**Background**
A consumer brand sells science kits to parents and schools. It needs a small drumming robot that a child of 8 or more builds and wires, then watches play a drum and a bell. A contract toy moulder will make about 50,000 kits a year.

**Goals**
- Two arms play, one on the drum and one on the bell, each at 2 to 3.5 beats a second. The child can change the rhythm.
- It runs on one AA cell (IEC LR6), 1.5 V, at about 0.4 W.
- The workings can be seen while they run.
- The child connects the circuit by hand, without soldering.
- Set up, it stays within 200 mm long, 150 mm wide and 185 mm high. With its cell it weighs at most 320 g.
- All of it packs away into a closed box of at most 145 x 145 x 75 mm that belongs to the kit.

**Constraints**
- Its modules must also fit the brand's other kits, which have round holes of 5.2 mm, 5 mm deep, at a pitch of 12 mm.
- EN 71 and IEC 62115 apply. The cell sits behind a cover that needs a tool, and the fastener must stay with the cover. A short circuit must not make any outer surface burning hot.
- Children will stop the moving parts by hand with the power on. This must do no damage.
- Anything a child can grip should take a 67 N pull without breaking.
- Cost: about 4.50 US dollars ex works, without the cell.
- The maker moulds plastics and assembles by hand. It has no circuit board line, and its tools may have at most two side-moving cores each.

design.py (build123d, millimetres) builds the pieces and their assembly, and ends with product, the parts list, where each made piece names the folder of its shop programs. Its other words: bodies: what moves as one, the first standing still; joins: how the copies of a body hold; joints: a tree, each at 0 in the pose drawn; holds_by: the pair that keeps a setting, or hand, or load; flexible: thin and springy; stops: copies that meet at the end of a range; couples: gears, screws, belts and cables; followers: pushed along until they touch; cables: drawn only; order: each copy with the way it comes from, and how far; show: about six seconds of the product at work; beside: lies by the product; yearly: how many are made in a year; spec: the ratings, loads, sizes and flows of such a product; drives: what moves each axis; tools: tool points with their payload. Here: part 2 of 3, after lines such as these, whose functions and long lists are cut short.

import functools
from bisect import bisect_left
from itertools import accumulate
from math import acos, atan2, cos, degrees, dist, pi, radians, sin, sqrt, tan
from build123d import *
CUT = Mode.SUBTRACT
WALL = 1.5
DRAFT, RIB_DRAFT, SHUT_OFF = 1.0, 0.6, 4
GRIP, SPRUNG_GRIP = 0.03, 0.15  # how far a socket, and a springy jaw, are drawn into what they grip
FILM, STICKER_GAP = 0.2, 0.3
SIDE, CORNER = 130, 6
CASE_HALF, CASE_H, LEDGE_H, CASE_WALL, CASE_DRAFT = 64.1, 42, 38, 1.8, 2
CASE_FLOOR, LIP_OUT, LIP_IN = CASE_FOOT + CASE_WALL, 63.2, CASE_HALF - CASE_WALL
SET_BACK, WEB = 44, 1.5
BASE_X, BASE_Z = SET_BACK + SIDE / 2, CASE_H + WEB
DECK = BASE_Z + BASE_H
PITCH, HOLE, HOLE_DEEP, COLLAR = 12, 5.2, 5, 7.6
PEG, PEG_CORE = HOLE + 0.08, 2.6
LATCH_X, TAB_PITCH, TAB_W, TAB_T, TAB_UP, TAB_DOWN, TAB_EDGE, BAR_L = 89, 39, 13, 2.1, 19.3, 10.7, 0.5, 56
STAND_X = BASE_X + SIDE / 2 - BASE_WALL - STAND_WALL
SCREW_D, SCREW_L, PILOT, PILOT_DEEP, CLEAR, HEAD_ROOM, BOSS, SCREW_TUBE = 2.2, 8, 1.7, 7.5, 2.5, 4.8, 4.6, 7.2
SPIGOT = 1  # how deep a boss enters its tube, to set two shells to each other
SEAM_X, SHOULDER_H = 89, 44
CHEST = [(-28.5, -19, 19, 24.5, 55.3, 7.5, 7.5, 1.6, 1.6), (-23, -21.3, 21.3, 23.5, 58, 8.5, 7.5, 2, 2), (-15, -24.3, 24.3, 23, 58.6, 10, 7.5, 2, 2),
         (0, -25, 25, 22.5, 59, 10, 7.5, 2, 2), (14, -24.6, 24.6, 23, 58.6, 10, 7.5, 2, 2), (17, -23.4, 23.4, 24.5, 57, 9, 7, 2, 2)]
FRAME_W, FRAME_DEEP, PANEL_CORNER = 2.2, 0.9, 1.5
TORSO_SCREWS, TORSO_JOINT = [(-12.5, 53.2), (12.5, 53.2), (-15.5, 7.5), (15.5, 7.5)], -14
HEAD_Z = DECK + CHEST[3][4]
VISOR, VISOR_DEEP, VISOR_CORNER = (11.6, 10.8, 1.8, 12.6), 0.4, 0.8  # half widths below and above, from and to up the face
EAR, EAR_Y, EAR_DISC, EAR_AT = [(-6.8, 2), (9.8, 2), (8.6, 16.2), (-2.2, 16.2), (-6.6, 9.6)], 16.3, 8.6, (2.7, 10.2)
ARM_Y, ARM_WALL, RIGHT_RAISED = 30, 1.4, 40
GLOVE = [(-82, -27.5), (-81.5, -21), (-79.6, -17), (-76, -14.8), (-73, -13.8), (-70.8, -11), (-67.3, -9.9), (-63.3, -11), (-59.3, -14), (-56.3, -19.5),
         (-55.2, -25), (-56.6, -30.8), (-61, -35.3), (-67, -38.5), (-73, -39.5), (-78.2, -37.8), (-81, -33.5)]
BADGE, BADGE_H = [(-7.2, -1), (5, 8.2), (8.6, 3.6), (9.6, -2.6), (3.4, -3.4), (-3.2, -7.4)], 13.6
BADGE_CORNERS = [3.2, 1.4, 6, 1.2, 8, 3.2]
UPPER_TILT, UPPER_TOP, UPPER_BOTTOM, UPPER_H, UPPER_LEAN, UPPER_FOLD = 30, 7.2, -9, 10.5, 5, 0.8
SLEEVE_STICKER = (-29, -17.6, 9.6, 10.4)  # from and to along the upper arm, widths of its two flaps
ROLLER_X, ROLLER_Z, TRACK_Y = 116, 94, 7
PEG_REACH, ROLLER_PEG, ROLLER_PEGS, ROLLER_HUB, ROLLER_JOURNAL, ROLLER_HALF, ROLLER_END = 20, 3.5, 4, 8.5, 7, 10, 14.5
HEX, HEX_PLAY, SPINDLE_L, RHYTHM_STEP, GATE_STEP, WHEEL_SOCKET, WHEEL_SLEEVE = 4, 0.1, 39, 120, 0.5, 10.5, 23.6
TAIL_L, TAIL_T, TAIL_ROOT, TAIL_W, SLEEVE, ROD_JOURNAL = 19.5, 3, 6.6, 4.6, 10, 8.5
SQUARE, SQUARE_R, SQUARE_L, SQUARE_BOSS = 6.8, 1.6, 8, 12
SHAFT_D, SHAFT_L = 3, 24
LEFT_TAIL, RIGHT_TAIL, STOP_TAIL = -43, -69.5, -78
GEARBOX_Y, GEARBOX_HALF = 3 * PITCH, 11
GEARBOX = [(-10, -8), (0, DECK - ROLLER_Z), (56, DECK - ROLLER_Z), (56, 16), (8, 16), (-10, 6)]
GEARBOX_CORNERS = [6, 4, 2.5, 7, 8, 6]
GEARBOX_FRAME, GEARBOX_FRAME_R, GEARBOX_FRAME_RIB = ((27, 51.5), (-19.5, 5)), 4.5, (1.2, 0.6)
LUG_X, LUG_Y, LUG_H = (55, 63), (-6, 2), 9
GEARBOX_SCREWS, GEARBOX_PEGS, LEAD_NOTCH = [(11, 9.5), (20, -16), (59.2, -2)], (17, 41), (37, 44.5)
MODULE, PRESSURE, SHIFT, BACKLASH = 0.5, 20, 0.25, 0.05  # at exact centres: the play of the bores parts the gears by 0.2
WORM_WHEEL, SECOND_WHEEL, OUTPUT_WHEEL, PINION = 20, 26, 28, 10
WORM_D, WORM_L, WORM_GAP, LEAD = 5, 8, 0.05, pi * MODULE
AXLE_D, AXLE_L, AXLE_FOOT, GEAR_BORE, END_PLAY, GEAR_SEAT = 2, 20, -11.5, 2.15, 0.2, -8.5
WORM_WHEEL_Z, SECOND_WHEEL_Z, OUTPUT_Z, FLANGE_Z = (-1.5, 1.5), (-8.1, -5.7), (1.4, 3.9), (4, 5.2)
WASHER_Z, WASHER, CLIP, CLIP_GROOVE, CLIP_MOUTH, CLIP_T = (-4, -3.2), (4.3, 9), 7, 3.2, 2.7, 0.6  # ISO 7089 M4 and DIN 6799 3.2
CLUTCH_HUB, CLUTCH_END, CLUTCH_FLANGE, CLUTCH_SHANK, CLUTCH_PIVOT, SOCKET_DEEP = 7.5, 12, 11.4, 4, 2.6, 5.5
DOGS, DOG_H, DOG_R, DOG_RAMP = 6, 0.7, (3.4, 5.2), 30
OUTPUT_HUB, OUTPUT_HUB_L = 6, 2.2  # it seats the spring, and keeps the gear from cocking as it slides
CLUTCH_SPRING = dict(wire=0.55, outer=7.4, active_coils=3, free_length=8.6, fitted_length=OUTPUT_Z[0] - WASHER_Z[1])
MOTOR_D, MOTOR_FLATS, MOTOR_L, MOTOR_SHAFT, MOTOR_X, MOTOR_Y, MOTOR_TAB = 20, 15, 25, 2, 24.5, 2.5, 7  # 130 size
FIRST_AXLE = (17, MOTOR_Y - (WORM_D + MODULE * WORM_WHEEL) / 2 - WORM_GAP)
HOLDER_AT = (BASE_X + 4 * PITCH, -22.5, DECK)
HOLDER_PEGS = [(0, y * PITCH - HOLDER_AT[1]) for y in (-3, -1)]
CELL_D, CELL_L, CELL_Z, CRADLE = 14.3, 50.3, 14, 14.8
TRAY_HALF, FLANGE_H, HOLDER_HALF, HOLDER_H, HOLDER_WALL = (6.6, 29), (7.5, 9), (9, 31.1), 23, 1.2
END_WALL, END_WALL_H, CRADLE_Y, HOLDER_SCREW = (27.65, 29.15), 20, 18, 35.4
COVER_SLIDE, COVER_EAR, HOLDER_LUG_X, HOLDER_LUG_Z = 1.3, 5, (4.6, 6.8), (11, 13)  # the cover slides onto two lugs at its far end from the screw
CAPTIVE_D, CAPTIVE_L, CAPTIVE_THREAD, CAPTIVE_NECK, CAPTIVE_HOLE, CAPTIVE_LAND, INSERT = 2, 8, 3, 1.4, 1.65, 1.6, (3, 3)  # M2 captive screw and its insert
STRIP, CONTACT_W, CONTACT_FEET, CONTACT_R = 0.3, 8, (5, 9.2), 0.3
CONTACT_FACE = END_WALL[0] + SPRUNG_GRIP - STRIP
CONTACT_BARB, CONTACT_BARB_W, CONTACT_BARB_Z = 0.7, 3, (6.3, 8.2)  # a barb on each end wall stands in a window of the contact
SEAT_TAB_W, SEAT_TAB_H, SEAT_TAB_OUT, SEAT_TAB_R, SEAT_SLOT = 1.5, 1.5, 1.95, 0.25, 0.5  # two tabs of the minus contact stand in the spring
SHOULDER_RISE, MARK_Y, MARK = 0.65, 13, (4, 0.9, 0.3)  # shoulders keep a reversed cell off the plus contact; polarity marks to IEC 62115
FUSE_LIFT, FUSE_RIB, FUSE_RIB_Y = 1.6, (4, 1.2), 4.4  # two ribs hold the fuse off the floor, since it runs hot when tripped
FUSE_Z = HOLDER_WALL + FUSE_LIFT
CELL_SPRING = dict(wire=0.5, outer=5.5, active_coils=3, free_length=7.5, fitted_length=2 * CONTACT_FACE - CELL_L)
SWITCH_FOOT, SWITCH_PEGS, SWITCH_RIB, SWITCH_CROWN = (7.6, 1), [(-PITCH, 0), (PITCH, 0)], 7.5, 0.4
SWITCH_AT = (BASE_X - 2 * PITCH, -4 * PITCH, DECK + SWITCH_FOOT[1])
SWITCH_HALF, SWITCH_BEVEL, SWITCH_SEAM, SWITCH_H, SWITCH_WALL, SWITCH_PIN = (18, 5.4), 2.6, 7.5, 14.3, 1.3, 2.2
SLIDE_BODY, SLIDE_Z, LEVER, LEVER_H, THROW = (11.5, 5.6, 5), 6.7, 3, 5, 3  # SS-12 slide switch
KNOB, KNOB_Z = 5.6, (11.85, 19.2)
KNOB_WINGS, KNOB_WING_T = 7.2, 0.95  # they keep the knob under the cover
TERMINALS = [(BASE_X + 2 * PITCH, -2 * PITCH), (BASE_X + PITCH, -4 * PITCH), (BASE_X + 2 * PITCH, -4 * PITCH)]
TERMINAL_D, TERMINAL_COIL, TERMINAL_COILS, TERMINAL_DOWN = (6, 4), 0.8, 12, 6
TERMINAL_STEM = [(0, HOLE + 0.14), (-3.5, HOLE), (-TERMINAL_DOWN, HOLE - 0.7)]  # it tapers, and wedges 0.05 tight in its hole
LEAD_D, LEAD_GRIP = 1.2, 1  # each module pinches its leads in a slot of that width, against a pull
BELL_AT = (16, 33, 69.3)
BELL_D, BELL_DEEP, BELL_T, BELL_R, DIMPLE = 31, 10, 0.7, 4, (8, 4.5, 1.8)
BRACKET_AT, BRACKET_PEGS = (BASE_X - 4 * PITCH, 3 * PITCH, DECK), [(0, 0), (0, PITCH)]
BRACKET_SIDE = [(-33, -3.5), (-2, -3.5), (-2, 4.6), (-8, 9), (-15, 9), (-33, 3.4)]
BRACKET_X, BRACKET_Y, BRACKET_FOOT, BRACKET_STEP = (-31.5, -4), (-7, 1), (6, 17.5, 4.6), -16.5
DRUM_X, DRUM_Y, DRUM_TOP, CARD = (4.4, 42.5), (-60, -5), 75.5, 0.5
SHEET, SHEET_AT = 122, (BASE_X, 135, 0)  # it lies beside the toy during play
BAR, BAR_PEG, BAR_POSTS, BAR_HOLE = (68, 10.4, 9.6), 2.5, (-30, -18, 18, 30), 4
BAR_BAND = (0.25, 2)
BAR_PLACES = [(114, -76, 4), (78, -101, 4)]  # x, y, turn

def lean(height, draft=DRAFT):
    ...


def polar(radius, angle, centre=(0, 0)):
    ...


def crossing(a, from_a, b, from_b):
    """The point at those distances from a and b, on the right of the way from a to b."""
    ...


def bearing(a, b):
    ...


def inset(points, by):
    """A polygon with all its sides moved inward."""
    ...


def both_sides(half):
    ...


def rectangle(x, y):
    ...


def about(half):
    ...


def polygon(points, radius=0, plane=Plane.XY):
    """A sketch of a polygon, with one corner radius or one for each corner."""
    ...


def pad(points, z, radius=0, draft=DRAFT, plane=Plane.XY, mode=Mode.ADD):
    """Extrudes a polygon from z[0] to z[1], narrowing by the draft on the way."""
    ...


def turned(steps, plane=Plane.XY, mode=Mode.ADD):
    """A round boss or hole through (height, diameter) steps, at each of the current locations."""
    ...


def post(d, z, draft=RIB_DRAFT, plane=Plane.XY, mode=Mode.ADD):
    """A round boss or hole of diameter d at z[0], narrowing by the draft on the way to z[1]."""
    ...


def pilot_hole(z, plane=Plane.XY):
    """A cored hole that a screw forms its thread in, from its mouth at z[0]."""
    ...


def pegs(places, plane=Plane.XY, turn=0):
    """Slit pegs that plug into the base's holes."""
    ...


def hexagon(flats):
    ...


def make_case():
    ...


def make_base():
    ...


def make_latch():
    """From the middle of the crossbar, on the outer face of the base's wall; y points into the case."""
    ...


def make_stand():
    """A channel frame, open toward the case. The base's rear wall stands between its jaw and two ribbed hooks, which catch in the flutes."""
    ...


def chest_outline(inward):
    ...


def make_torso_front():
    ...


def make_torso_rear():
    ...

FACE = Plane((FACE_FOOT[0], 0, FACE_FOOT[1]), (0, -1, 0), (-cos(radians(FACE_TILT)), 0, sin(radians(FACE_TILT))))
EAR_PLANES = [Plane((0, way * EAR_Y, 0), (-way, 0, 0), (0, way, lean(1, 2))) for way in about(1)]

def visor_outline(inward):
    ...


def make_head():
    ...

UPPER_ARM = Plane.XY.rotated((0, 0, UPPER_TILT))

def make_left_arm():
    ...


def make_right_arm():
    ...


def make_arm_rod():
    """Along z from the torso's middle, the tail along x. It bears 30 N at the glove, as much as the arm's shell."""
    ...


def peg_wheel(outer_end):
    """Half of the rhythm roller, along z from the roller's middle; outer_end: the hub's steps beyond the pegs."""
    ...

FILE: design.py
def hex_socket(mouth, floor):
    """A slip fit on the spindle, with a cone to lead it in."""
    pad(hexagon(HEX + HEX_PLAY + 2 * lean(mouth - floor, RIB_DRAFT)), (mouth, floor), draft=RIB_DRAFT, mode=CUT)
    post(HEX + 1.1, (mouth, mouth + (1 if floor > mouth else -1)), 30, mode=CUT)


def make_left_peg_wheel():
    """Its journal runs in the torso's cheek, and its blind socket shuts the spindle in."""
    with BuildPart() as wheel:
        add(peg_wheel([(ROLLER_HALF, ROLLER_HUB - 0.1), (ROLLER_HALF, ROLLER_JOURNAL), (ROLLER_END - 0.4, ROLLER_JOURNAL - 0.1), (ROLLER_END, ROLLER_JOURNAL - 0.6)]))
        hex_socket(0, WHEEL_SOCKET)
        post(HEX + 0.8, (ROLLER_END, WHEEL_SOCKET + 1), DRAFT, mode=CUT)
    return wheel.part


def make_right_peg_wheel():
    """Its sleeve reaches to the clutch shaft, so that neither wheel can leave its track."""
    with BuildPart() as wheel:
        add(peg_wheel([(WHEEL_SLEEVE, ROLLER_HUB - 0.4)]))
        hex_socket(TRACK_Y, 0)
        turned([(TRACK_Y, HEX + 1.1), (WHEEL_SLEEVE, HEX + 1.5)], mode=CUT)
    return wheel.part


def make_spindle():
    with BuildPart() as spindle:
        extrude(polygon(hexagon(HEX)), SPINDLE_L)
    return spindle.part


def teeth(count, shift, z, backlash=BACKLASH):
    """An involute gear's outline at height z, one tooth on the x axis."""
    pitch, angle = MODULE * count / 2, radians(PRESSURE)
    base, root = pitch * cos(angle), pitch - MODULE * (1.25 - shift)
    tip = pitch + MODULE * (1 + shift - (0.1 if shift > 0 else 0))
    foot = max(base, root + 0.05)

    def flank(radius, side, middle):
        rolled = acos(min(base / radius, 1))
        half = (pi / 2 + 2 * shift * tan(angle) - backlash / MODULE) / count + tan(angle) - angle - tan(rolled) + rolled
        return polar(radius, middle + side * degrees(half))

    with BuildSketch(Plane.XY.offset(z)) as outline:
        with BuildLine():
            for k in range(count):
                middle, step = 360 / count * k, 360 / count
                for side in about(1):
                    ThreePointArc(*(flank(r, side, middle) for r in (foot, (foot + tip) / 2, tip)))
                Line(flank(tip, -1, middle), flank(tip, 1, middle))
                ThreePointArc(flank(foot, 1, middle), polar(root, middle + step / 2), flank(foot, -1, middle + step))
        make_face()
    return outline.sketch


def make_worm():
    """Right hand, one start; at z = 0 its groove lies on the x axis."""
    tip, root = WORM_D / 2 + MODULE * 0.9, WORM_D / 2 - 1.15 * MODULE
    width = lambda r: (LEAD / 2 + BACKLASH) / 2 + (r - WORM_D / 2) * tan(radians(PRESSURE))
    with BuildPart() as groove:
        section = polygon([(root, -width(root)), (tip + 0.1, -width(tip + 0.1)), (tip + 0.1, width(tip + 0.1)), (root, width(root))], plane=Plane.XZ)
        sweep(section, Edge.make_helix(LEAD, LEAD, WORM_D / 2), is_frenet=True)
    with BuildPart() as worm:
        Cylinder(tip, WORM_L, rotation=(0, 0, 45), align=(Align.CENTER, Align.CENTER, Align.MIN))
        for k in range(-1, int(WORM_L / LEAD) + 1):
            with Locations((0, 0, k * LEAD)):
                add(groove.part, mode=CUT)
        turned([(0, MOTOR_SHAFT + 0.4), (0.3, MOTOR_SHAFT - 0.05), (WORM_L, MOTOR_SHAFT - 0.05)], mode=CUT)
    return worm.part


def make_worm_wheel():
    foot = GEAR_SEAT + END_PLAY / 2
    with BuildPart() as gear:
        extrude(teeth(WORM_WHEEL, 0, WORM_WHEEL_Z[0], 3 * BACKLASH), WORM_WHEEL_Z[1] - WORM_WHEEL_Z[0])
        extrude(teeth(PINION, SHIFT, foot), WORM_WHEEL_Z[0] - foot)
        post(4, (WORM_WHEEL_Z[1], WORM_WHEEL_Z[1] + 0.4), 0)
        post(GEAR_BORE, (foot, WORM_WHEEL_Z[1] + 0.4), 0, mode=CUT)
    return gear.part


def make_second_gear():
    foot, neck = GEAR_SEAT + END_PLAY / 2, OUTPUT_Z[0] - 1
    with BuildPart() as gear:
        extrude(teeth(SECOND_WHEEL, -SHIFT, SECOND_WHEEL_Z[0]), SECOND_WHEEL_Z[1] - SECOND_WHEEL_Z[0])
        post(6.3, (SECOND_WHEEL_Z[1], neck))
        extrude(teeth(PINION, SHIFT, neck), FLANGE_Z[0] - neck)
        post(4, (SECOND_WHEEL_Z[0], foot), 0)
        post(GEAR_BORE, (foot, FLANGE_Z[0]), 0, mode=CUT)
    return gear.part


def dogs(mode):
    """The clutch's ramps, which stand down from its flange."""
    for k in range(DOGS):
        ramp = both_sides([(DOG_H / tan(radians(DOG_RAMP)) + 0.2, FLANGE_Z[0]), (0.2, FLANGE_Z[0] - DOG_H)])
        play = 0.2 if mode == CUT else 0
        pad(ramp, (DOG_R[0] - play, DOG_R[1] + play), draft=0, plane=Plane.YZ.rotated((0, 0, 360 / DOGS * k)), mode=mode)


def make_output_gear():
    with BuildPart() as gear:
        extrude(teeth(OUTPUT_WHEEL, -SHIFT, OUTPUT_Z[0]), OUTPUT_Z[1] - OUTPUT_Z[0])
        post(OUTPUT_HUB, (OUTPUT_Z[0], OUTPUT_Z[0] - OUTPUT_HUB_L))
        dogs(CUT)
        post(CLUTCH_SHANK + 0.18, (OUTPUT_Z[1], OUTPUT_Z[0] - OUTPUT_HUB_L), mode=CUT)
    return gear.part


def make_clutch_shaft():
    shoulder, groove = GEAR_SEAT + END_PLAY, (WASHER_Z[0] - CLIP_T - 0.05, WASHER_Z[0])
    with BuildPart() as shaft:
        turned([(-GEARBOX_HALF, CLUTCH_PIVOT - 0.6), (0.3 - GEARBOX_HALF, CLUTCH_PIVOT), (shoulder, CLUTCH_PIVOT), (shoulder, CLUTCH_SHANK - 0.25), (groove[0], CLUTCH_SHANK - 0.15),
                (groove[0], CLIP_GROOVE), (groove[1], CLIP_GROOVE), (groove[1], CLUTCH_SHANK - 0.15), (FLANGE_Z[0], CLUTCH_SHANK), (FLANGE_Z[0], CLUTCH_FLANGE), (FLANGE_Z[1], CLUTCH_FLANGE),
                (FLANGE_Z[1], CLUTCH_HUB), (CLUTCH_END, CLUTCH_HUB - 0.15)])
        dogs(Mode.ADD)
        hex_socket(CLUTCH_END, CLUTCH_END - SOCKET_DEEP)
    return shaft.part


def coil(spring):
    with BuildPart() as tube:
        post(spring["outer"], (0, spring["fitted_length"]), 0)
        post(spring["outer"] - 2 * spring["wire"], (0, spring["fitted_length"]), 0, mode=CUT)
    return tube.part


def make_clutch_spring():
    return coil(CLUTCH_SPRING)


SECOND_AXLE = crossing((0, 0), MODULE * (PINION + OUTPUT_WHEEL) / 2, FIRST_AXLE, MODULE * (PINION + SECOND_WHEEL) / 2)
GEARBOX_FLOOR = GEARBOX[1][1]


def motor_section(play, x):
    with BuildSketch(Plane.YZ.offset(x)) as section:
        with Locations((MOTOR_Y, 0)):
            Circle(MOTOR_D / 2 + play)
            Rectangle(2 * MOTOR_D, MOTOR_FLATS + 2 * play, mode=Mode.INTERSECT)
    return section.sketch


def gearbox_shell(way):
    """What the body (-1) and the cover (1) share: walls, lug, motor cradle and the notch for the leads."""
    floor = way * (GEARBOX_HALF - WALL)
    with BuildPart() as ribs:
        for x in (MOTOR_X + 4, MOTOR_X + MOTOR_L - 5):
            pad(rectangle((x, x + 1.2), (MOTOR_Y - 9.6, MOTOR_Y + 9.6)), (floor, way * 4))
        extrude(motor_section(0.1, MOTOR_X), MOTOR_L, mode=CUT)
        pad(rectangle((MOTOR_X - 1.4, MOTOR_X - 0.1), (MOTOR_Y - 4, MOTOR_Y + 4)), (floor, way * 3.3), draft=RIB_DRAFT)
        pad(rectangle((MOTOR_X + MOTOR_L + 0.2, MOTOR_X + MOTOR_L + 1.5), (MOTOR_Y - 3, MOTOR_Y + 3)), (floor, way * 5.3), draft=RIB_DRAFT)
    with BuildPart() as shell:
        pad(GEARBOX, (0, way * GEARBOX_HALF), GEARBOX_CORNERS)
        fillet(shell.edges().group_by(Axis.Z)[-1 if way > 0 else 0], 1.5)
        pad(rectangle(LUG_X, LUG_Y), (0, way * LUG_H), [0, 2.5, 2.5, 0])
        pad(inset(GEARBOX, WALL), (0, floor), [r - WALL for r in GEARBOX_CORNERS], mode=CUT)
        add(ribs.part)
        add(lead_notch(), mode=CUT)
    return shell.part


def lead_notch():
    with BuildPart() as notch:
        pad(rectangle(LEAD_NOTCH, (GEARBOX[3][1] - 2, GEARBOX[3][1] + 1)), about(LEAD_GRIP / 2), draft=0)
    return notch.part


def peg_tabs(play):
    with BuildPart() as tabs:
        for x in GEARBOX_PEGS:
            pad(rectangle((x - 3.6 - play, x + 3.6 + play), (GEARBOX_FLOOR - 5 * play, GEARBOX_FLOOR + WALL + 5 * play)), (0, 3 + play), draft=4)
    return tabs.part


GEARBOX_UP = Plane((0, GEARBOX_FLOOR, 0), (1, 0, 0), (0, 1, 0))


def make_gearbox_body():
    floor = WALL - GEARBOX_HALF
    with BuildPart() as body:
        add(gearbox_shell(-1))
        add(peg_tabs(0))
        pegs([(x, 0) for x in GEARBOX_PEGS], GEARBOX_UP, -90)
        with Locations(FIRST_AXLE, SECOND_AXLE):
            post(BOSS, (floor, GEAR_SEAT), 0)
            post(BOSS, (-GEARBOX_HALF, AXLE_FOOT - 1.2), DRAFT)
            turned([(AXLE_FOOT, AXLE_D + 0.04), (GEAR_SEAT - 0.3, AXLE_D + 0.06), (GEAR_SEAT, AXLE_D + 0.6)], mode=CUT)
        post(CLUTCH_PIVOT + 2.6, (floor, GEAR_SEAT), 0)
        post(CLUTCH_PIVOT + 0.2, (-GEARBOX_HALF, GEAR_SEAT), 0, mode=CUT)
        with Locations(*GEARBOX_SCREWS[:2]):
            post(SCREW_TUBE + 0.2, (floor, SPIGOT))
            post(BOSS + 0.5, (SPIGOT, 0), 10, mode=CUT)
        with Locations(*GEARBOX_SCREWS):
            post(HEAD_ROOM + 0.2, (-GEARBOX_HALF, -WALL), mode=CUT)
            post(CLEAR, (-WALL, 0), 0, mode=CUT)
    return body.part


def make_gearbox_cover():
    floor = GEARBOX_HALF - WALL
    with BuildPart() as cover:
        add(gearbox_shell(1))
        add(peg_tabs(0.1), mode=CUT)
        width, rise = GEARBOX_FRAME_RIB  # a raised frame on the cover's outside
        pad(rectangle(*GEARBOX_FRAME), (GEARBOX_HALF, GEARBOX_HALF + rise), GEARBOX_FRAME_R, 15)
        pad(inset(rectangle(*GEARBOX_FRAME), width - lean(rise, 15)), (GEARBOX_HALF + rise, GEARBOX_HALF), GEARBOX_FRAME_R - width, 15, mode=CUT)
        for axle, top in ((FIRST_AXLE, WORM_WHEEL_Z[1] + 0.4), (SECOND_AXLE, FLANGE_Z[0])):
            with Locations(axle):
                post(BOSS, (floor, top + END_PLAY))
                turned([(top + END_PLAY, AXLE_D + 0.6), (top + END_PLAY + 0.3, AXLE_D + 0.18), (AXLE_FOOT + AXLE_L + 0.3, AXLE_D + 0.04)], mode=CUT)
        post(CLUTCH_HUB + 3, (floor, FLANGE_Z[1] + END_PLAY))
        post(CLUTCH_HUB + 0.2, (FLANGE_Z[1] + END_PLAY, GEARBOX_HALF), mode=CUT)
        with Locations(*GEARBOX_SCREWS[:2]):
            post(BOSS + 0.2, (floor, 0))
        with Locations(*GEARBOX_SCREWS):
            pilot_hole((0, PILOT_DEEP))
    return cover.part


# ---------------------------------------------------------------- cell holder and switch

HOLDER_RIM, TRAY_LEAD = rectangle(about(HOLDER_HALF[0]), (-HOLDER_HALF[1], HOLDER_HALF[1] + COVER_SLIDE)), 24.7


def tray_notch():
    with BuildPart() as notch:
        pad(rectangle((-HOLDER_HALF[0] - 1, -4), (TRAY_LEAD - LEAD_GRIP / 2 - 0.2, TRAY_LEAD + LEAD_GRIP / 2 + 0.2)), (FLANGE_H[1], FLANGE_H[0] - 2), draft=4)
    return notch.part


def cell_room():
    with Locations((0, 0, CELL_Z + (CRADLE - CELL_D) / 2 - 0.02)):
        turned([(-END_WALL[0] + 2, CRADLE), (END_WALL[0] - 2, CRADLE)], Plane.XZ, CUT)


def holder_lugs(play, reach=HOLDER_HALF[1] - 0.1):
    """The tray's lugs, or with play their windows in the cover."""
    with BuildPart() as lugs:
        for way in about(1):
            pad(inset(rectangle([way * x for x in HOLDER_LUG_X], HOLDER_LUG_Z), -play), (END_WALL[1] - 0.5, reach), draft=0, plane=Plane.XZ)
    return lugs.part


def barb_windows():
    """Through the floor under each barb, for the pin that forms its underside."""
    with BuildPart() as windows:
        for way in about(1):
            levels = [(0, lean(CONTACT_BARB_Z[0], SHUT_OFF), lean(CONTACT_BARB_Z[0], RIB_DRAFT)), (CONTACT_BARB_Z[0], 0, 0)]
            loft([polygon(rectangle(about(CONTACT_BARB_W / 2 + 0.05 + wide), (way * (END_WALL[0] - CONTACT_BARB - 0.4 - wide), way * (END_WALL[0] + 0.07 + deep))), plane=Plane.XY.offset(z))
                  for z, wide, deep in levels], ruled=True)
    return windows.part


def make_holder_tray():
    low = rectangle(about(TRAY_HALF[0]), about(TRAY_HALF[1]))
    inner = END_WALL[0] + lean(FLANGE_H[1] - CONTACT_FEET[0], RIB_DRAFT)
    with BuildPart() as tray:
        pad(low, (FLANGE_H[0], 0), 1.5)
        pad(HOLDER_RIM, FLANGE_H, 1.5, 0)
        pad(rectangle(about(3.2), (HOLDER_HALF[1] - 1, HOLDER_SCREW + 3.2)), FLANGE_H, [0, 0, 3, 3], 0)
        pad(rectangle(about(TRAY_HALF[0] - HOLDER_WALL), about(inner)), (FLANGE_H[1], HOLDER_WALL), 0.5, RIB_DRAFT, mode=CUT)
        for way in about(1):
            pad(rectangle(about(HOLDER_HALF[0] - HOLDER_WALL - 0.25), (way * inner, way * END_WALL[1])), (FLANGE_H[1], END_WALL_H), draft=RIB_DRAFT)
            pad(rectangle(about(TRAY_HALF[0] - 0.8), (way * CRADLE_Y - 0.6, way * CRADLE_Y + 0.6)), (HOLDER_WALL, FLANGE_H[1]), draft=RIB_DRAFT)
        cell_room()
        pad(rectangle((-2.7, -0.5), (CRADLE_Y - 1, CRADLE_Y + 1)), (FLANGE_H[1], HOLDER_WALL), mode=CUT)  # way for the leads
        pad(rectangle((2.4, 4.6), (CRADLE_Y - 1, CRADLE_Y + 1)), (FLANGE_H[1], HOLDER_WALL), mode=CUT)
        add(tray_notch(), mode=CUT)
        add(holder_lugs(0))
        for way in about(1):  # the contacts' barbs, and the shoulders beside them
            low, high = CONTACT_BARB_Z
            barb = [(inner + 0.3, low), (END_WALL[0] - CONTACT_BARB, low), (END_WALL[0] - CONTACT_BARB, low + 0.5), (inner, high), (inner + 0.3, high)]
            extrude(polygon([(way * y, z) for y, z in barb], plane=Plane.YZ), CONTACT_BARB_W / 2, both=True)
            for side in about(1):
                shoulder = rectangle((side * (CONTACT_W / 2 + 0.1), side * (TRAY_HALF[0] - 0.5)), (way * (CONTACT_FACE - SHOULDER_RISE - lean(CELL_Z - HOLDER_WALL, RIB_DRAFT)), way * (inner + 0.6)))
                pad(shoulder, (HOLDER_WALL, END_WALL_H - 1), draft=RIB_DRAFT)
        add(barb_windows(), mode=CUT)
        for y in about(FUSE_RIB_Y):  # the fuse's ribs
            pad(rectangle(about(FUSE_RIB[0] / 2), (y - FUSE_RIB[1] / 2, y + FUSE_RIB[1] / 2)), (HOLDER_WALL, FUSE_Z), draft=RIB_DRAFT)
        length, width, rise = MARK
        for y, turn in ((MARK_Y, 0), (MARK_Y, 90), (-MARK_Y, 0)):
            pad(rectangle(about(length / 2), about(width / 2)), (HOLDER_WALL, HOLDER_WALL + rise), draft=10, plane=Plane((0, y, 0), (*polar(1, turn), 0), (0, 0, 1)))
        with Locations((0, HOLDER_SCREW)):
            post(2 * INSERT[0], (FLANGE_H[0], FLANGE_H[1] - INSERT[1] - 1.2 - HOLDER_WALL))
            post(INSERT[0], (FLANGE_H[1], FLANGE_H[1] - INSERT[1] - 1.2), 0, mode=CUT)
        pegs(HOLDER_PEGS)
    return tray.part


def cover_openings():
    """Finger arches in both sides, and the notch for the minus lead."""
    with BuildPart() as openings:
        arch = both_sides([(14.5, FLANGE_H[1] - 1), (12, FLANGE_H[1] + 5.5)])
        for way in about(1):
            pad(arch, (way * (HOLDER_HALF[0] - 2), way * (HOLDER_HALF[0] + 1)), [0, 3, 3, 0], 0, Plane.YZ)
        pad(rectangle((0.5, 3.5), (-HOLDER_HALF[1] - 1, -HOLDER_HALF[1] + 2)), (FLANGE_H[1] - 1, FLANGE_H[1] + LEAD_GRIP), draft=0)
    return openings.part


def make_holder_cover():
    with BuildPart() as cover:
        pad(HOLDER_RIM, (FLANGE_H[1], HOLDER_H), 1.5)
        fillet(cover.edges().group_by(Axis.Z)[-1], 0.8)
        pad(rectangle(about(3.2), (HOLDER_HALF[1] - 1, HOLDER_SCREW + 3.2)), (FLANGE_H[1], FLANGE_H[1] + COVER_EAR), [0, 0, 3, 3])
        pad(inset(HOLDER_RIM, HOLDER_WALL), (FLANGE_H[1], HOLDER_H - HOLDER_WALL), 0.5, mode=CUT)
        for way in about(1):
            pad(rectangle(about(HOLDER_HALF[0] - 0.8), (way * CRADLE_Y - 0.6, way * CRADLE_Y + 0.6)), (HOLDER_H - HOLDER_WALL, CELL_Z + 2.5), draft=RIB_DRAFT)
        cell_room()
        add(cover_openings(), mode=CUT)
        add(holder_lugs(0.15, HOLDER_HALF[1] + 1), mode=CUT)
        with Locations((0, HOLDER_SCREW)):  # a toy's cell lies behind a captive screw: its thread is wound through the land, and backs into the room under it
            top = FLANGE_H[1] + COVER_EAR
            turned([(FLANGE_H[1], CLEAR + 0.1), (top - CAPTIVE_LAND, CLEAR), (top - CAPTIVE_LAND, CAPTIVE_HOLE), (top, CAPTIVE_HOLE)], mode=CUT)
    return cover.part


CONTACT_GAP = END_WALL[1] - END_WALL[0] - 2 * SPRUNG_GRIP
CONTACT_TOP = END_WALL_H + 0.1
CONTACT_LEGS = [CONTACT_TOP - z for z in CONTACT_FEET]


CONTACT_WINDOW = rectangle(about(CONTACT_BARB_W / 2 + 0.15), (CONTACT_BARB_Z[0] - 0.1, CONTACT_BARB_Z[1] + 0.1))


def make_cell_contact():
    """A clip over the tray's end wall, from the inside of its back; its long leg, toward -x, faces the cell, and snaps over the wall's barb."""
    def clip(out):
        return [(-CONTACT_GAP / 2 - out, -CONTACT_LEGS[0]), (CONTACT_GAP / 2 + out, -CONTACT_LEGS[0]), (CONTACT_GAP / 2 + out, out), (-CONTACT_GAP / 2 - out, out)]

    with BuildPart() as contact:
        extrude(polygon(clip(STRIP), [0, 0, CONTACT_R + STRIP, CONTACT_R + STRIP], Plane.XZ), CONTACT_W / 2, both=True)
        extrude(polygon(clip(0), [0, 0, CONTACT_R, CONTACT_R], Plane.XZ), CONTACT_W / 2, both=True, mode=CUT)
        pad(rectangle((0, 2), about(CONTACT_W)), (-CONTACT_LEGS[1], -CONTACT_LEGS[0]), draft=0, mode=CUT)
        pad([(y, z - CONTACT_TOP) for y, z in CONTACT_WINDOW], (0, -2), STRIP / 2, 0, Plane.YZ, CUT)
    return contact.part


def make_minus_contact():
    """The same clip, with two tabs turned out of its long leg to seat the spring."""
    face, middle, root = -CONTACT_GAP / 2 - STRIP, CELL_Z - CONTACT_TOP, SEAT_TAB_OUT + SEAT_TAB_R
    tab = [(0, root + 0.1), (0, SEAT_TAB_OUT), (-SEAT_TAB_H, SEAT_TAB_OUT), (-SEAT_TAB_H, SEAT_TAB_OUT - STRIP), (STRIP, SEAT_TAB_OUT - STRIP), (STRIP, root + 0.1)]
    with BuildPart() as contact:
        add(make_cell_contact())
        pad(rectangle(about(SEAT_TAB_W / 2 + SEAT_SLOT), (middle - root, middle + root)), (0, -2), draft=0, plane=Plane.YZ, mode=CUT)
        for way in about(1):
            side = [(face + x, middle + way * z) for x, z in tab]
            extrude(polygon(side, [0, SEAT_TAB_R, 0, 0, SEAT_TAB_R + STRIP, 0], Plane.XZ), SEAT_TAB_W / 2, both=True)
    return contact.part


def make_cell_spring():
    return coil(CELL_SPRING)


def switch_outline(inward=0):
    x, y = SWITCH_HALF
    return inset(both_sides([(x - SWITCH_BEVEL, -y), (x, SWITCH_BEVEL - y), (x, y - SWITCH_BEVEL), (x - SWITCH_BEVEL, y)]), inward)


def switch_shell(end):
    """Walls and floor from the seam to end, with the upright ribs of the outside."""
    pad(switch_outline(), (SWITCH_SEAM, end), 0.8)
    for x in about(SWITCH_RIB):
        pad(rectangle((x - 1.2, x + 1.2), about(SWITCH_HALF[1] + 0.5)), (SWITCH_SEAM, end))
    pad(switch_outline(SWITCH_WALL), (SWITCH_SEAM, end + (SWITCH_WALL if end < SWITCH_SEAM else -SWITCH_WALL)), 0.4, mode=CUT)


def make_switch_base():
    with BuildPart() as base:
        switch_shell(0)
        for x in about(SLIDE_BODY[0] / 2 - 0.8):  # the slide switch stands on these
            pad(rectangle((x - 0.7, x + 0.7), about(1.5)), (SWITCH_WALL, SLIDE_Z), draft=RIB_DRAFT)
        with Locations(*SWITCH_PEGS):
            post(SWITCH_PIN + 2.2, (SWITCH_WALL, SWITCH_SEAM))
            post(SWITCH_PIN + 0.25, (SWITCH_SEAM, SWITCH_WALL), mode=CUT)
            post(SWITCH_FOOT[0], (0, -SWITCH_FOOT[1]), 3)
        pegs(SWITCH_PEGS, Plane.XY.offset(-SWITCH_FOOT[1]))
    return base.part


KNOB_ROOM = (KNOB + THROW) / 2 + 0.4


def switch_openings():
    with BuildPart() as openings:
        pad(rectangle(about(KNOB_ROOM), about(KNOB / 2 + 0.2)), (SWITCH_H - SWITCH_WALL, SWITCH_H + SWITCH_CROWN), 1, 0)
        for way in about(1):
            pad(rectangle(about(1.3), (SWITCH_SEAM - 1, SWITCH_SEAM + LEAD_GRIP)), (way * (SWITCH_HALF[0] - 2), way * (SWITCH_HALF[0] + 1)), [0, 0, 0.5, 0.5], 0, Plane.YZ)
    return openings.part


def make_switch_cover():
    roof, top = SWITCH_H - SWITCH_WALL, SLIDE_Z + SLIDE_BODY[2] + 0.1
    with BuildPart() as cover:
        switch_shell(SWITCH_H)
        pad(rectangle(about(SWITCH_RIB + 1), about(SWITCH_HALF[1] - 0.4)), (SWITCH_H, SWITCH_H + SWITCH_CROWN), 0.5, 20)
        pad(rectangle(about(SLIDE_BODY[0] / 2 + 1.3), about(SWITCH_HALF[1] - 0.8)), (roof, top - 1.5), draft=0)  # the slide switch's pocket
        pad(rectangle(about(SLIDE_BODY[0] / 2 + 0.1), about(SLIDE_BODY[1] / 2 + 0.1)), (top, top - 1.5), draft=0, mode=CUT)
        pad(rectangle(about(KNOB_ROOM), about(KNOB_WINGS / 2 + 0.2)), (roof, top - 1.5), draft=0, mode=CUT)
        with Locations(*SWITCH_PEGS):
            turned([(SWITCH_SEAM - 2.6, SWITCH_PIN - 0.5), (SWITCH_SEAM - 2.2, SWITCH_PIN), (SWITCH_SEAM, SWITCH_PIN), (SWITCH_SEAM, 3.2), (roof, 3.4)])
        add(switch_openings(), mode=CUT)
    return cover.part


def make_switch_knob():
    with BuildPart() as knob:
        pad(rectangle(about(KNOB / 2), about(KNOB / 2)), KNOB_Z, 1.2)
        fillet(knob.edges().group_by(Axis.Z)[-1], 0.8)
        pad(rectangle(about(KNOB / 2), about(KNOB_WINGS / 2)), (KNOB_Z[0], KNOB_Z[0] + KNOB_WING_T), 0.5, 0)
        pad(rectangle(about(LEVER / 2 - GRIP), about(LEVER / 2 - GRIP)), (KNOB_Z[0], SLIDE_Z + SLIDE_BODY[2] + LEVER_H), draft=0, mode=CUT)
        pad(rectangle(about(LEVER / 2 + 0.2), about(LEVER / 2 + 0.2)), (KNOB_Z[0], KNOB_Z[0] + 2), draft=degrees(atan2(0.2 + GRIP, 2)), mode=CUT)
    return knob.part


# ---------------------------------------------------------------- bell, drum, bars and stickers

def bell_body(inward, depth=BELL_DEEP):
    """All that lies within the bell's outer skin, or within its inner one; z runs from the face to the rim."""
    wide, narrow, deep = DIMPLE
    skin = inset([(-5, deep), (narrow, deep), (wide, 0), (BELL_D / 2, 0), (BELL_D / 2, 2 * BELL_DEEP), (-5, 2 * BELL_DEEP)], inward)
    section = [(0, skin[0][1]), *skin[1:4], (skin[4][0], depth), (0, depth)]
    with BuildPart() as body:
        revolve(polygon(section, [0, 2.1 + inward, 2.8 - inward, BELL_R - inward, 0, 0], Plane.XZ), Axis.Z)
    return body.part


def make_bell():
    with BuildPart() as bell:
        add(bell_body(0))
        add(bell_body(BELL_T), mode=CUT)
        post(CLEAR, (0, BELL_DEEP), 0, mode=CUT)
    return bell.part


BELL_BOSS = Plane((BELL_AT[0] + DIMPLE[2] + BELL_T - BRACKET_AT[0], BELL_AT[1] - BRACKET_AT[1], BELL_AT[2] - DECK), (0, 1, 0), (1, 0, 0))


def bracket_body(inward):
    half, reach, high = BRACKET_FOOT
    foot = BRACKET_SIDE[0][1]
    with BuildPart() as body:
        pad(inset(rectangle(BRACKET_X, BRACKET_Y), inward), (foot, 12), 1.6 - 0.7 * inward)
        extrude(polygon([(x, z - inward if z > foot else z) for x, z in BRACKET_SIDE], 0, Plane.XZ), 10, both=True, mode=Mode.INTERSECT)
        pad(inset(rectangle(about(half), (BRACKET_Y[0] + 1, reach)), inward), (0, high - inward), 3 - inward)
    return body.part


def bracket_step():
    with BuildPart() as step:
        pad(rectangle((BRACKET_STEP, 10), (-10, 20)), (BRACKET_SIDE[0][1], 0))
    return step.part


def make_bell_bracket():
    with BuildPart() as bracket:
        add(bracket_body(0))
        post(BOSS, (0, BRACKET_X[0] + 1 - BELL_BOSS.origin.X), 0, BELL_BOSS)
        add(bracket_body(WALL - 0.1), mode=CUT)
        add(bracket_step(), mode=CUT)
        pilot_hole((0, PILOT_DEEP + 1.5), BELL_BOSS)
        with Locations(*BRACKET_PEGS):
            turned([(0, PEG + 0.8), (BRACKET_FOOT[2] - 1, PEG + 0.8 + 2 * lean(BRACKET_FOOT[2]))])
            post(PEG_CORE, (0, BRACKET_FOOT[2] - WALL), DRAFT, mode=CUT)
        pegs(BRACKET_PEGS)
    return bracket.part


DRUM_W, DRUM_L, DRUM_H = DRUM_X[1] - DRUM_X[0], DRUM_Y[1] - DRUM_Y[0], DRUM_TOP - CASE_FLOOR
DRUM_FLAP, DRUM_GLUE = 12, 0.05


def make_drum():
    """A card sleeve with open ends, from the middle of its underside. Its flap is glued on the bottom panel."""
    x, flap = DRUM_W / 2, CARD + DRUM_GLUE
    outside = [(2 * CARD - x, 0), (x, 0), (x, DRUM_H), (-x, DRUM_H), (-x, flap), (DRUM_FLAP - x, flap)]
    inside = [(DRUM_FLAP - x, flap + CARD), (CARD - x, flap + CARD), (CARD - x, DRUM_H - CARD), (x - CARD, DRUM_H - CARD), (x - CARD, CARD), (2 * CARD - x, CARD)]
    with BuildPart() as drum:
        extrude(polygon(outside + inside, [0, *[2 * CARD] * 4, 0, 0, *[CARD] * 4, 0], Plane.XZ), DRUM_L / 2, both=True)
    return drum.part


def make_packing_sheet():
    """It lies under the deck when the kit is packed, and closes the deck's openings."""
    with BuildPart() as sheet:
        extrude(polygon(rectangle(about(SHEET / 2), about(SHEET / 2)), CORNER), CARD)
    return sheet.part

def make_clear_bar():
    """From the plane of its rim."""
    length, width, height = BAR
    rim = rectangle(about(length / 2), about(width / 2))
    with BuildPart() as bar:
        pad(rim, (0, height), width / 2 - 0.4)
        fillet(bar.edges().group_by(Axis.Z)[-1], 1.8)
        pad(inset(rim, -BAR_BAND[0]), (0, BAR_BAND[1]), width / 2 - 0.4 + BAR_BAND[0])
        pad(inset(rim, 1.2), (0, height - 1.4), width / 2 - 1.6, mode=CUT)
        for way in about(1):  # the end posts are joined to the wall
            pad(rectangle((way * BAR_POSTS[-1], way * (length / 2 - 0.9)), about(2.3)), (height - 1.2, 0))
        with Locations(*[(x, 0) for x in BAR_POSTS]):
            turned([(-BAR_PEG, PEG - 0.8), (1.2 - BAR_PEG, PEG), (0, PEG), (height - 1, PEG + 2 * lean(height - 1))])
            post(PEG_CORE, (-BAR_PEG, height - 1.5), mode=CUT)
        with GridLocations(PITCH, 0, 3, 1):
            post(BAR_HOLE, (height - 1.4, height), 0, mode=CUT)
    return bar.part


def sticker(outline):
    with BuildPart() as film:
        extrude(outline, FILM)
    return film.part


def make_chest_sticker():
    return sticker(polygon(chest_outline(STICKER_GAP), PANEL_CORNER))


def make_visor_sticker():
    return sticker(polygon(visor_outline(STICKER_GAP), VISOR_CORNER))


def make_ear_sticker():
    with BuildPart() as film:
        post(EAR_DISC, (0, FILM), 0)
    return film.part


def make_shoulder_sticker():
    return sticker(polygon(BADGE, BADGE_CORNERS))


def make_sleeve_sticker():
    """Folded over the upper arm's edge, from that edge's corner; x runs along the arm."""
    start, end, over, down = SLEEVE_STICKER

    def corner(out):
        edge = out * tan(radians(90 - UPPER_LEAN) / 2)
        tip = polar(out, UPPER_LEAN, polar(over, UPPER_LEAN - 90))
        return [(-down, out), (edge, out), tip, polar(-2, UPPER_LEAN, polar(over, UPPER_LEAN - 90)), (-down, -2)]

    with BuildPart() as film:
        extrude(polygon(corner(FILM), [0, UPPER_FOLD + FILM, 0, 0, 0], Plane.YZ), (end - start) / 2, both=True)
        extrude(polygon(corner(0), [0, UPPER_FOLD, 0, 0, 0], Plane.YZ), (end - start) / 2, both=True, mode=CUT)
    return film.part


# ---------------------------------------------------------------- bought parts

def pan_screw(shank, head, high):
    """A cross-recessed pan head on a shank of (height, diameter) steps."""
    with BuildPart() as screw:
        turned([*shank, (0, head), (0.58 * high, head), (0.85 * high, head - 0.6), (high, head - 1.4)])
        for turn in (0, 90):
            pad(rectangle(about(1.1), about(0.25)), (high, high - 1), draft=5, plane=Plane.XY.rotated((0, 0, turn)), mode=CUT)
    return screw.part


def make_screw():
    return pan_screw([(-SCREW_L, 0.4), (1.76 - SCREW_L, SCREW_D), (0, SCREW_D)], 4.2, 1.83)


def make_captive_screw():
    end = CAPTIVE_THREAD - CAPTIVE_L
    return pan_screw([(-CAPTIVE_L, CAPTIVE_D - 0.5), (0.25 - CAPTIVE_L, CAPTIVE_D), (end, CAPTIVE_D), (end, CAPTIVE_NECK), (0, CAPTIVE_NECK)], 4, 1.6)


def make_insert():
    with BuildPart() as insert:
        post(INSERT[0], (0, -INSERT[1]), 0)
        post(CAPTIVE_D, (0, -INSERT[1]), 0, mode=CUT)
    return insert.part


def dowel(d, length):
    with BuildPart() as pin:
        turned([(0, 0.8 * d), (0.1 * d, d), (length - 0.1 * d, d), (length, 0.8 * d)])
    return pin.part


def make_washer():
    with BuildPart() as washer:
        post(WASHER[1], (0, WASHER_Z[1] - WASHER_Z[0]), 0)
        post(WASHER[0], (0, WASHER_Z[1] - WASHER_Z[0]), 0, mode=CUT)
    return washer.part


def make_e_clip():
    with BuildPart() as clip:
        with BuildSketch():
            Circle(CLIP / 2)
            Circle(CLIP_GROOVE / 2, mode=CUT)
            Rectangle(CLIP, CLIP_MOUTH, align=(Align.MIN, Align.CENTER), mode=CUT)
        extrude(amount=CLIP_T)
    return clip.part


def make_motor_can():
    with BuildPart() as can:
        with BuildSketch():
            Circle(MOTOR_D / 2)
            Rectangle(MOTOR_D, MOTOR_FLATS, mode=Mode.INTERSECT)
        extrude(amount=-MOTOR_L)
        post(6, (0, 1.6), 0)
        post(10, (-MOTOR_L, -MOTOR_L - 2), 0)
        for x in about(MOTOR_TAB):
            pad(rectangle((x - 0.15, x + 0.15), about(1)), (-MOTOR_L, -MOTOR_L - 3.8), draft=0)
        post(MOTOR_SHAFT + 0.06, (1.6, -MOTOR_L - 1), 0, mode=CUT)
    return can.part


def make_motor_rotor():
    with BuildPart() as rotor:
        post(MOTOR_SHAFT, (9.5, -MOTOR_L - 0.9), 0)
    return rotor.part


def make_capacitor():
    with BuildPart() as capacitor:
        turned([(-1, 3.4), (-0.5, 4.5), (0.5, 4.5), (1, 3.4)])
        post(0.5, about(MOTOR_TAB - 0.15), 0, Plane.YZ)
    return capacitor.part


def make_fuse():
    with BuildPart() as fuse:
        pad(rectangle(about(3.5), about(5)), (0, 3), 1.5, 0)
        for x in about(2.5):
            pad(rectangle((x - 0.25, x + 0.25), (4, 8)), (1.25, 1.75), draft=0)
    return fuse.part


def make_cell():
    with BuildPart() as cell:
        turned([(0, 13.5), (0.5, CELL_D), (48.6, CELL_D), (49.1, 13.5), (49.1, 5.1), (CELL_L, 5.1)])
    return cell.part


def make_switch_frame():
    length, width, height = SLIDE_BODY
    with BuildPart() as frame:
        pad(rectangle(about(length / 2), about(width / 2)), (0, height), draft=0)
        pad(rectangle(about((LEVER + THROW) / 2), about(LEVER / 2 + 0.05)), (height - 1, height), draft=0, mode=CUT)
        pad(rectangle(about((LEVER + THROW) / 2 + 1.2), about(LEVER / 2 + 0.65)), (1.5, height - 0.5), draft=0, mode=CUT)
        for x in (-THROW, 0, THROW):
            pad(rectangle((x - 0.2, x + 0.2), about(0.5)), (-3, 0), draft=0)
    return frame.part


def make_switch_slider():
    height = SLIDE_BODY[2]
    with BuildPart() as slider:
        pad(rectangle(about(LEVER / 2 + 1), about(LEVER / 2 + 0.6)), (1.5, height - 0.55), draft=0)
        pad(rectangle(about(LEVER / 2), about(LEVER / 2)), (height - 0.55, height + LEVER_H), draft=0)
    return slider.part


def make_spring_terminal():
    """Close coils that taper upward. The stem is pushed into a hole of the base with a twist, which winds its coils down."""
    wide, narrow = TERMINAL_D
    outside = [(wide + (narrow - wide) * k / TERMINAL_COILS) / 2 - 0.07 for k in range(TERMINAL_COILS + 1)]
    top, stem = TERMINAL_COILS * TERMINAL_COIL, [(d / 2, z) for z, d in TERMINAL_STEM]
    with BuildPart() as terminal:
        with BuildSketch(Plane.XZ):
            with BuildLine():
                for k, (r0, r1) in enumerate(zip(outside, outside[1:])):
                    ThreePointArc((r0, k * TERMINAL_COIL), ((r0 + r1) / 2 + 0.07, (k + 0.5) * TERMINAL_COIL), (r1, (k + 1) * TERMINAL_COIL))
                Polyline((outside[-1], top), (outside[-1] - 0.5, top), *[(r - 0.6, z) for r, z in stem], *stem[::-1], (outside[0], 0))
            make_face()
        revolve(axis=Axis.Z)
    return terminal.part


# ---------------------------------------------------------------- the pose

def meshed(angle, count, at, mate_count, mate_at):
    """The turn of a gear's mate, so that its gap meets the gear's tooth."""
    line = bearing(at, mate_at)
    return line + 180 + 180 / mate_count - (angle - line) * count / mate_count


def side_view(x, y, z, angle=0):
    """A place whose z axis points to the robot's left, turned anticlockwise as seen from there."""
    return Pos(x, y, z) * Rot(90, 0, 0) * Rot(0, 0, angle)


SHOULDER, ROLLER = (SEAM_X, DECK + SHOULDER_H), (ROLLER_X, ROLLER_Z)
TAIL_TIP = polar(TAIL_L - TAIL_T / 2, RIGHT_TAIL, SHOULDER)
ROLLER_TURN = bearing(ROLLER, crossing(ROLLER, PEG_REACH - ROLLER_PEG / 2, TAIL_TIP, (TAIL_T + ROLLER_PEG) / 2))
SECOND_TURN = meshed(ROLLER_TURN, OUTPUT_WHEEL, (0, 0), PINION, SECOND_AXLE)
FIRST_TURN = meshed(SECOND_TURN, SECOND_WHEEL, SECOND_AXLE, PINION, FIRST_AXLE)
WORM_START = MOTOR_X - 3
WORM_TURN = 180 - 360 * ((WORM_START - FIRST_AXLE[0]) / LEAD + (FIRST_TURN - 90) * WORM_WHEEL / 360)

IN_GEARBOX = side_view(ROLLER_X, GEARBOX_Y, ROLLER_Z)
ON_MOTOR = IN_GEARBOX * Plane((MOTOR_X, MOTOR_Y, 0), (0, 1, 0), (-1, 0, 0)).location
ON_OUTPUT = IN_GEARBOX * Rot(0, 0, ROLLER_TURN)
ON_TORSO, ON_HEAD, ON_HOLDER, ON_SWITCH = Pos(SEAM_X, 0, DECK), Pos(SEAM_X, 0, HEAD_Z), Pos(*HOLDER_AT), Pos(*SWITCH_AT)
ON_LEFT_ARM = side_view(SHOULDER[0], -ARM_Y, SHOULDER[1])
ON_RIGHT_ARM = side_view(SHOULDER[0], ARM_Y, SHOULDER[1], -RIGHT_RAISED)
ON_SLEEVE = ((SLEEVE_STICKER[0] + SLEEVE_STICKER[1]) / 2, UPPER_TOP - lean(UPPER_H, UPPER_LEAN))
SPINDLE_END = SPINDLE_L - WHEEL_SOCKET
FLIP = Rot(180, 0, 0)

if __name__ == "__main__":
    latch, screw, axle, rod = make_latch(), make_screw(), dowel(AXLE_D, AXLE_L), make_arm_rod()
    terminal, bar = make_spring_terminal(), make_clear_bar()
    ear, badge, sleeve = make_ear_sticker(), make_shoulder_sticker(), make_sleeve_sticker()
    assembly = Compound(children=[
        Pos(SIDE / 2, 0, 0) * make_case(),  # Case-1
        Pos(BASE_X, 0, BASE_Z) * make_base(),  # Base-1
        *[Pos(LATCH_X, way * SIDE / 2, CASE_H + WEB / 2) * Rot(0, 0, 90 + 90 * way) * latch for way in about(1)],  # Latch
        Pos(STAND_X, 0, 0) * make_stand(),  # Stand-1
        ON_TORSO * make_torso_front(),  # Torso front-1
        ON_TORSO * make_torso_rear(),  # Torso rear-1
        *[ON_TORSO * Pos(TORSO_JOINT + WALL, y, z) * Rot(0, 90, 0) * screw for y, z in TORSO_SCREWS],  # Screw
        ON_HEAD * make_head(),  # Head-1
        side_view(SHOULDER[0], SHAFT_L / 2, SHOULDER[1]) * dowel(SHAFT_D, SHAFT_L),  # Shoulder shaft-1
        side_view(SHOULDER[0], 0, SHOULDER[1], LEFT_TAIL) * rod,  # Arm rod-1
        side_view(SHOULDER[0], 0, SHOULDER[1], RIGHT_TAIL) * FLIP * rod,  # Arm rod-2
        ON_LEFT_ARM * make_left_arm(),  # Left arm-1
        ON_RIGHT_ARM * make_right_arm(),  # Right arm-1
        side_view(ROLLER_X, 0, ROLLER_Z, ROLLER_TURN + RHYTHM_STEP) * make_left_peg_wheel(),  # Left peg wheel-1
        side_view(ROLLER_X, 0, ROLLER_Z, ROLLER_TURN) * FLIP * make_right_peg_wheel(),  # Right peg wheel-1
        side_view(ROLLER_X, SPINDLE_END, ROLLER_Z, ROLLER_TURN) * make_spindle(),  # Spindle-1
        IN_GEARBOX * make_gearbox_body(),  # Gearbox body-1
        IN_GEARBOX * make_gearbox_cover(),  # Gearbox cover-1
        *[IN_GEARBOX * Pos(x, y, -WALL) * FLIP * screw for x, y in GEARBOX_SCREWS],  # Screw
        *[IN_GEARBOX * Pos(x, y, AXLE_FOOT) * axle for x, y in (FIRST_AXLE, SECOND_AXLE)],  # Axle
        ON_MOTOR * make_motor_can(),  # Motor can-1
        ON_MOTOR * make_motor_rotor(),  # Motor rotor-1
        ON_MOTOR * Pos(0, 0, -MOTOR_L - 3.2) * make_capacitor(),  # Capacitor-1
        ON_MOTOR * Pos(0, 0, MOTOR_X - WORM_START) * Rot(0, 0, WORM_TURN) * make_worm(),  # Worm-1
        IN_GEARBOX * Pos(*FIRST_AXLE) * Rot(0, 0, FIRST_TURN) * make_worm_wheel(),  # Worm wheel-1
        IN_GEARBOX * Pos(*SECOND_AXLE) * Rot(0, 0, SECOND_TURN) * make_second_gear(),  # Second gear-1
        ON_OUTPUT * make_output_gear(),  # Output gear-1
        ON_OUTPUT * make_clutch_shaft(),  # Clutch shaft-1
        ON_OUTPUT * Pos(0, 0, WASHER_Z[1]) * make_clutch_spring(),  # Clutch spring-1
        ON_OUTPUT * Pos(0, 0, WASHER_Z[0]) * make_washer(),  # Washer-1
        ON_OUTPUT * Pos(0, 0, WASHER_Z[0] - CLIP_T) * Rot(0, 0, -ROLLER_TURN) * make_e_clip(),  # E-clip-1
        ON_HOLDER * make_holder_tray(),  # Holder tray-1
        ON_HOLDER * make_holder_cover(),  # Holder cover-1
        ON_HOLDER * Pos(0, HOLDER_SCREW, FLANGE_H[1]) * make_insert(),  # Insert-1
        ON_HOLDER * Pos(0, HOLDER_SCREW, FLANGE_H[1] + COVER_EAR) * make_captive_screw(),  # Captive screw-1
        ON_HOLDER * Pos(0, sum(END_WALL) / 2, CONTACT_TOP) * Rot(0, 0, 90) * make_cell_contact(),  # Cell contact-1
        ON_HOLDER * Pos(0, -sum(END_WALL) / 2, CONTACT_TOP) * Rot(0, 0, -90) * make_minus_contact(),  # Minus contact-1
        ON_HOLDER * Pos(0, -CONTACT_FACE, CELL_Z) * Rot(-90, 0, 0) * make_cell_spring(),  # Cell spring-1
        ON_HOLDER * Pos(0, CONTACT_FACE - CELL_L, CELL_Z) * Rot(-90, 0, 0) * make_cell(),  # Cell-1
        ON_HOLDER * Pos(0, 0, FUSE_Z) * make_fuse(),  # Fuse-1
        ON_SWITCH * make_switch_base(),  # Switch base-1
        ON_SWITCH * make_switch_cover(),  # Switch cover-1
        ON_SWITCH * Pos(0, 0, SLIDE_Z) * make_switch_frame(),  # Switch frame-1
        ON_SWITCH * Pos(-THROW / 2, 0, SLIDE_Z) * make_switch_slider(),  # Switch slider-1
        ON_SWITCH * Pos(-THROW / 2, 0, 0) * make_switch_knob(),  # Switch knob-1
        *[Pos(x, y, DECK) * terminal for x, y in TERMINALS],  # Spring terminal
        Pos(*BRACKET_AT) * make_bell_bracket(),  # Bell bracket-1
        Pos(*BELL_AT) * Rot(0, 90, 0) * make_bell(),  # Bell-1
        Pos(*BELL_AT) * Pos(DIMPLE[2], 0, 0) * Rot(0, -90, 0) * screw,  # Screw-8
        ON_LEFT_ARM * Pos(0, 0, SQUARE_L + WALL) * screw,  # Screw-9
        ON_RIGHT_ARM * FLIP * Pos(0, 0, SQUARE_L + WALL) * screw,  # Screw-10
        Pos(sum(DRUM_X) / 2, sum(DRUM_Y) / 2, CASE_FLOOR) * make_drum(),  # Drum-1
        *[Pos(x, y, BAR_PEG) * Rot(0, 0, turn) * bar for x, y, turn in BAR_PLACES],  # Clear bar
        Pos(*SHEET_AT) * make_packing_sheet(),  # Packing sheet-1
        ON_TORSO * Plane.YZ.offset(CHEST[0][0] + FRAME_DEEP - FILM).location * make_chest_sticker(),  # Chest sticker-1
        ON_HEAD * FACE.offset(-VISOR_DEEP).location * make_visor_sticker(),  # Visor sticker-1
        *[ON_HEAD * plane.location * Pos(EAR_AT[0] * plane.x_dir.X, EAR_AT[1]) * ear for plane in EAR_PLANES],  # Ear sticker
        ON_LEFT_ARM * Pos(0, 0, BADGE_H) * badge,  # Shoulder sticker-1
        ON_RIGHT_ARM * Pos(0, 0, -BADGE_H - FILM) * badge,  # Shoulder sticker-2
        ON_LEFT_ARM * UPPER_ARM.location * Pos(*ON_SLEEVE, UPPER_H) * sleeve,  # Sleeve sticker-1
        ON_RIGHT_ARM * UPPER_ARM.location * Pos(*ON_SLEEVE, -UPPER_H) * Rot(0, 180, 0) * sleeve,  # Sleeve sticker-2
    ])


def made(name, material, finish, **more):
    return {name: {"folder": name.lower().replace(" ", "_"), "material": material, "finish": finish, **more}}


# The red and the clear pieces are of transparent ABS.
RED, GREY, WHITE, BLACK = "translucent #e8242e plastic", "#b9b9b7 plastic", "#f2f0e8 plastic", "#14181e plastic"
MOTOR = "130-size brushed DC motor 1.5 V 0.4 W, knurled shaft"
SLIDE_SWITCH = "miniature slide switch SS-12, 30 V 1 A"


def lead(colour, *points):
    """A lead on the frame through those points."""
    ways = [[b - a for a, b in zip(points[max(k - 1, 0)], points[min(k + 1, len(points) - 1)])] for k in range(len(points))]
    return {"d": LEAD_D, "finish": f"{colour} plastic", "through": [["frame", list(p), way] for p, way in zip(points, ways)]}


def offsets(origin, *points):
    return [tuple(o + v for o, v in zip(origin, p)) for p in points]


def copies(name, *numbers):
    return [f"{name}-{n}" for n in numbers]


def put(names, way=None, travel=None):
    step = {"put": [names] if isinstance(names, str) else names}
    return {**step, "from": way, "travel": travel} if way else step


UP, DOWN, LEFT, RIGHT, FRONT, REAR = [0, 0, 1], [0, 0, -1], [0, -1, 0], [0, 1, 0], [-1, 0, 0], [1, 0, 0]
OUTPUT_AT = (ROLLER_X, GEARBOX_Y, ROLLER_Z)
INNER_SPRING, MIDDLE_SPRING, OUTER_SPRING = ((x, y, DECK) for x, y in TERMINALS)
PEG_WHEELS = ["Left peg wheel-1", "Right peg wheel-1"]
ROLLER_RPM = 40
KNUCKLE = min(GLOVE, key=lambda p: p[1])

product = {
    "name": "Drumming robot toy (STEM kit)",
    "yearly": 50000,
    "pieces": {
        **made("Case", "PP", "#0a72d0 plastic"), **made("Base", "ABS", "#33383f plastic"), **made("Stand", "ABS", GREY),
        **made("Latch", "ABS", GREY, flexible=True),  # only its two jaws spring
        **made("Torso front", "ABS", RED), **made("Torso rear", "ABS", RED), **made("Head", "ABS", RED), **made("Left arm", "ABS", RED), **made("Right arm", "ABS", RED),
        **made("Arm rod", "acetal (POM)", GREY), **made("Left peg wheel", "acetal (POM)", GREY), **made("Right peg wheel", "acetal (POM)", GREY),
        **made("Spindle", "mild steel S235", "zinc steel"),  # drawn bar, free of lead
        **made("Gearbox body", "ABS", "clear"), **made("Gearbox cover", "ABS", "clear"),
        **made("Worm", "acetal (POM)", WHITE), **made("Worm wheel", "acetal (POM)", WHITE), **made("Second gear", "acetal (POM)", WHITE), **made("Output gear", "acetal (POM)", WHITE),
        **made("Clutch shaft", "acetal (POM)", WHITE), **made("Clutch spring", "spring steel", "steel"),
        **made("Holder tray", "ABS", "clear"), **made("Holder cover", "ABS", "clear"), **made("Cell spring", "spring steel", "nickel"),
        **made("Cell contact", "brass C260", "nickel", flexible=True), **made("Minus contact", "brass C260", "nickel", flexible=True),
        **made("Switch base", "ABS", "clear"), **made("Switch cover", "ABS", "clear"), **made("Switch knob", "ABS", "clear"),
        **made("Bell bracket", "ABS", "#85878a plastic"), **made("Bell", "steel DC01", "nickel"), **made("Drum", "card", "#c9a04e card"),
        **made("Packing sheet", "card", "#c9a04e card"), **made("Clear bar", "ABS", "clear"),
        **made("Chest sticker", "PET", "#2c3442 plastic"), **made("Visor sticker", "PET", BLACK), **made("Ear sticker", "PET", "#5f87ad plastic"),
        **made("Shoulder sticker", "PET", BLACK), **made("Sleeve sticker", "PET", BLACK),
        "Screw": {"bought": "TAPPING 2.2x8"},
        "Captive screw": {"bought": "captive pan head screw M2 x 8, waisted shank", "material": "steel", "finish": "zinc steel", "grams": 0.25,
                          "threads": [{"male": True, "d": CAPTIVE_D, "pitch": 0.4, "from": [0, 0, CAPTIVE_THREAD - CAPTIVE_L], "to": [0, 0, -CAPTIVE_L]}]},
        "Insert": {"bought": "INSERT M2x3"},
        "Washer": {"bought": "ISO7089 M4"},
        "E-clip": {"bought": "DIN6799 3.2"},
        "Axle": {"bought": "ISO2338 2x20"},
        "Shoulder shaft": {"bought": "ISO2338 3x24"},
        "Cell": {"bought": "CELL AA", "finish": "#2a2c36 paint", "grams": 23},
        "Motor can": {"bought": MOTOR, "material": "steel", "finish": "zinc steel", "grams": 16},
        "Motor rotor": {"bought": MOTOR, "material": "steel", "finish": "steel", "grams": 0.9},
        "Capacitor": {"bought": "ceramic capacitor 100 nF 50 V", "material": "ceramic", "finish": "#c8862e plastic", "grams": 0.2},
        "Fuse": {"bought": "resettable PTC fuse 6 V 1.1 A", "material": "epoxy", "finish": "#d9d9de plastic", "grams": 0.4},
        "Switch frame": {"bought": SLIDE_SWITCH, "material": "steel", "finish": "nickel", "grams": 0.8},
        "Switch slider": {"bought": SLIDE_SWITCH, "material": "PA6", "finish": BLACK, "grams": 0.2},
        "Spring terminal": {"bought": "tapered spring terminal 6 x 16, nickel plated", "material": "spring steel", "finish": "nickel", "grams": 0.75, "flexible": True},
    },
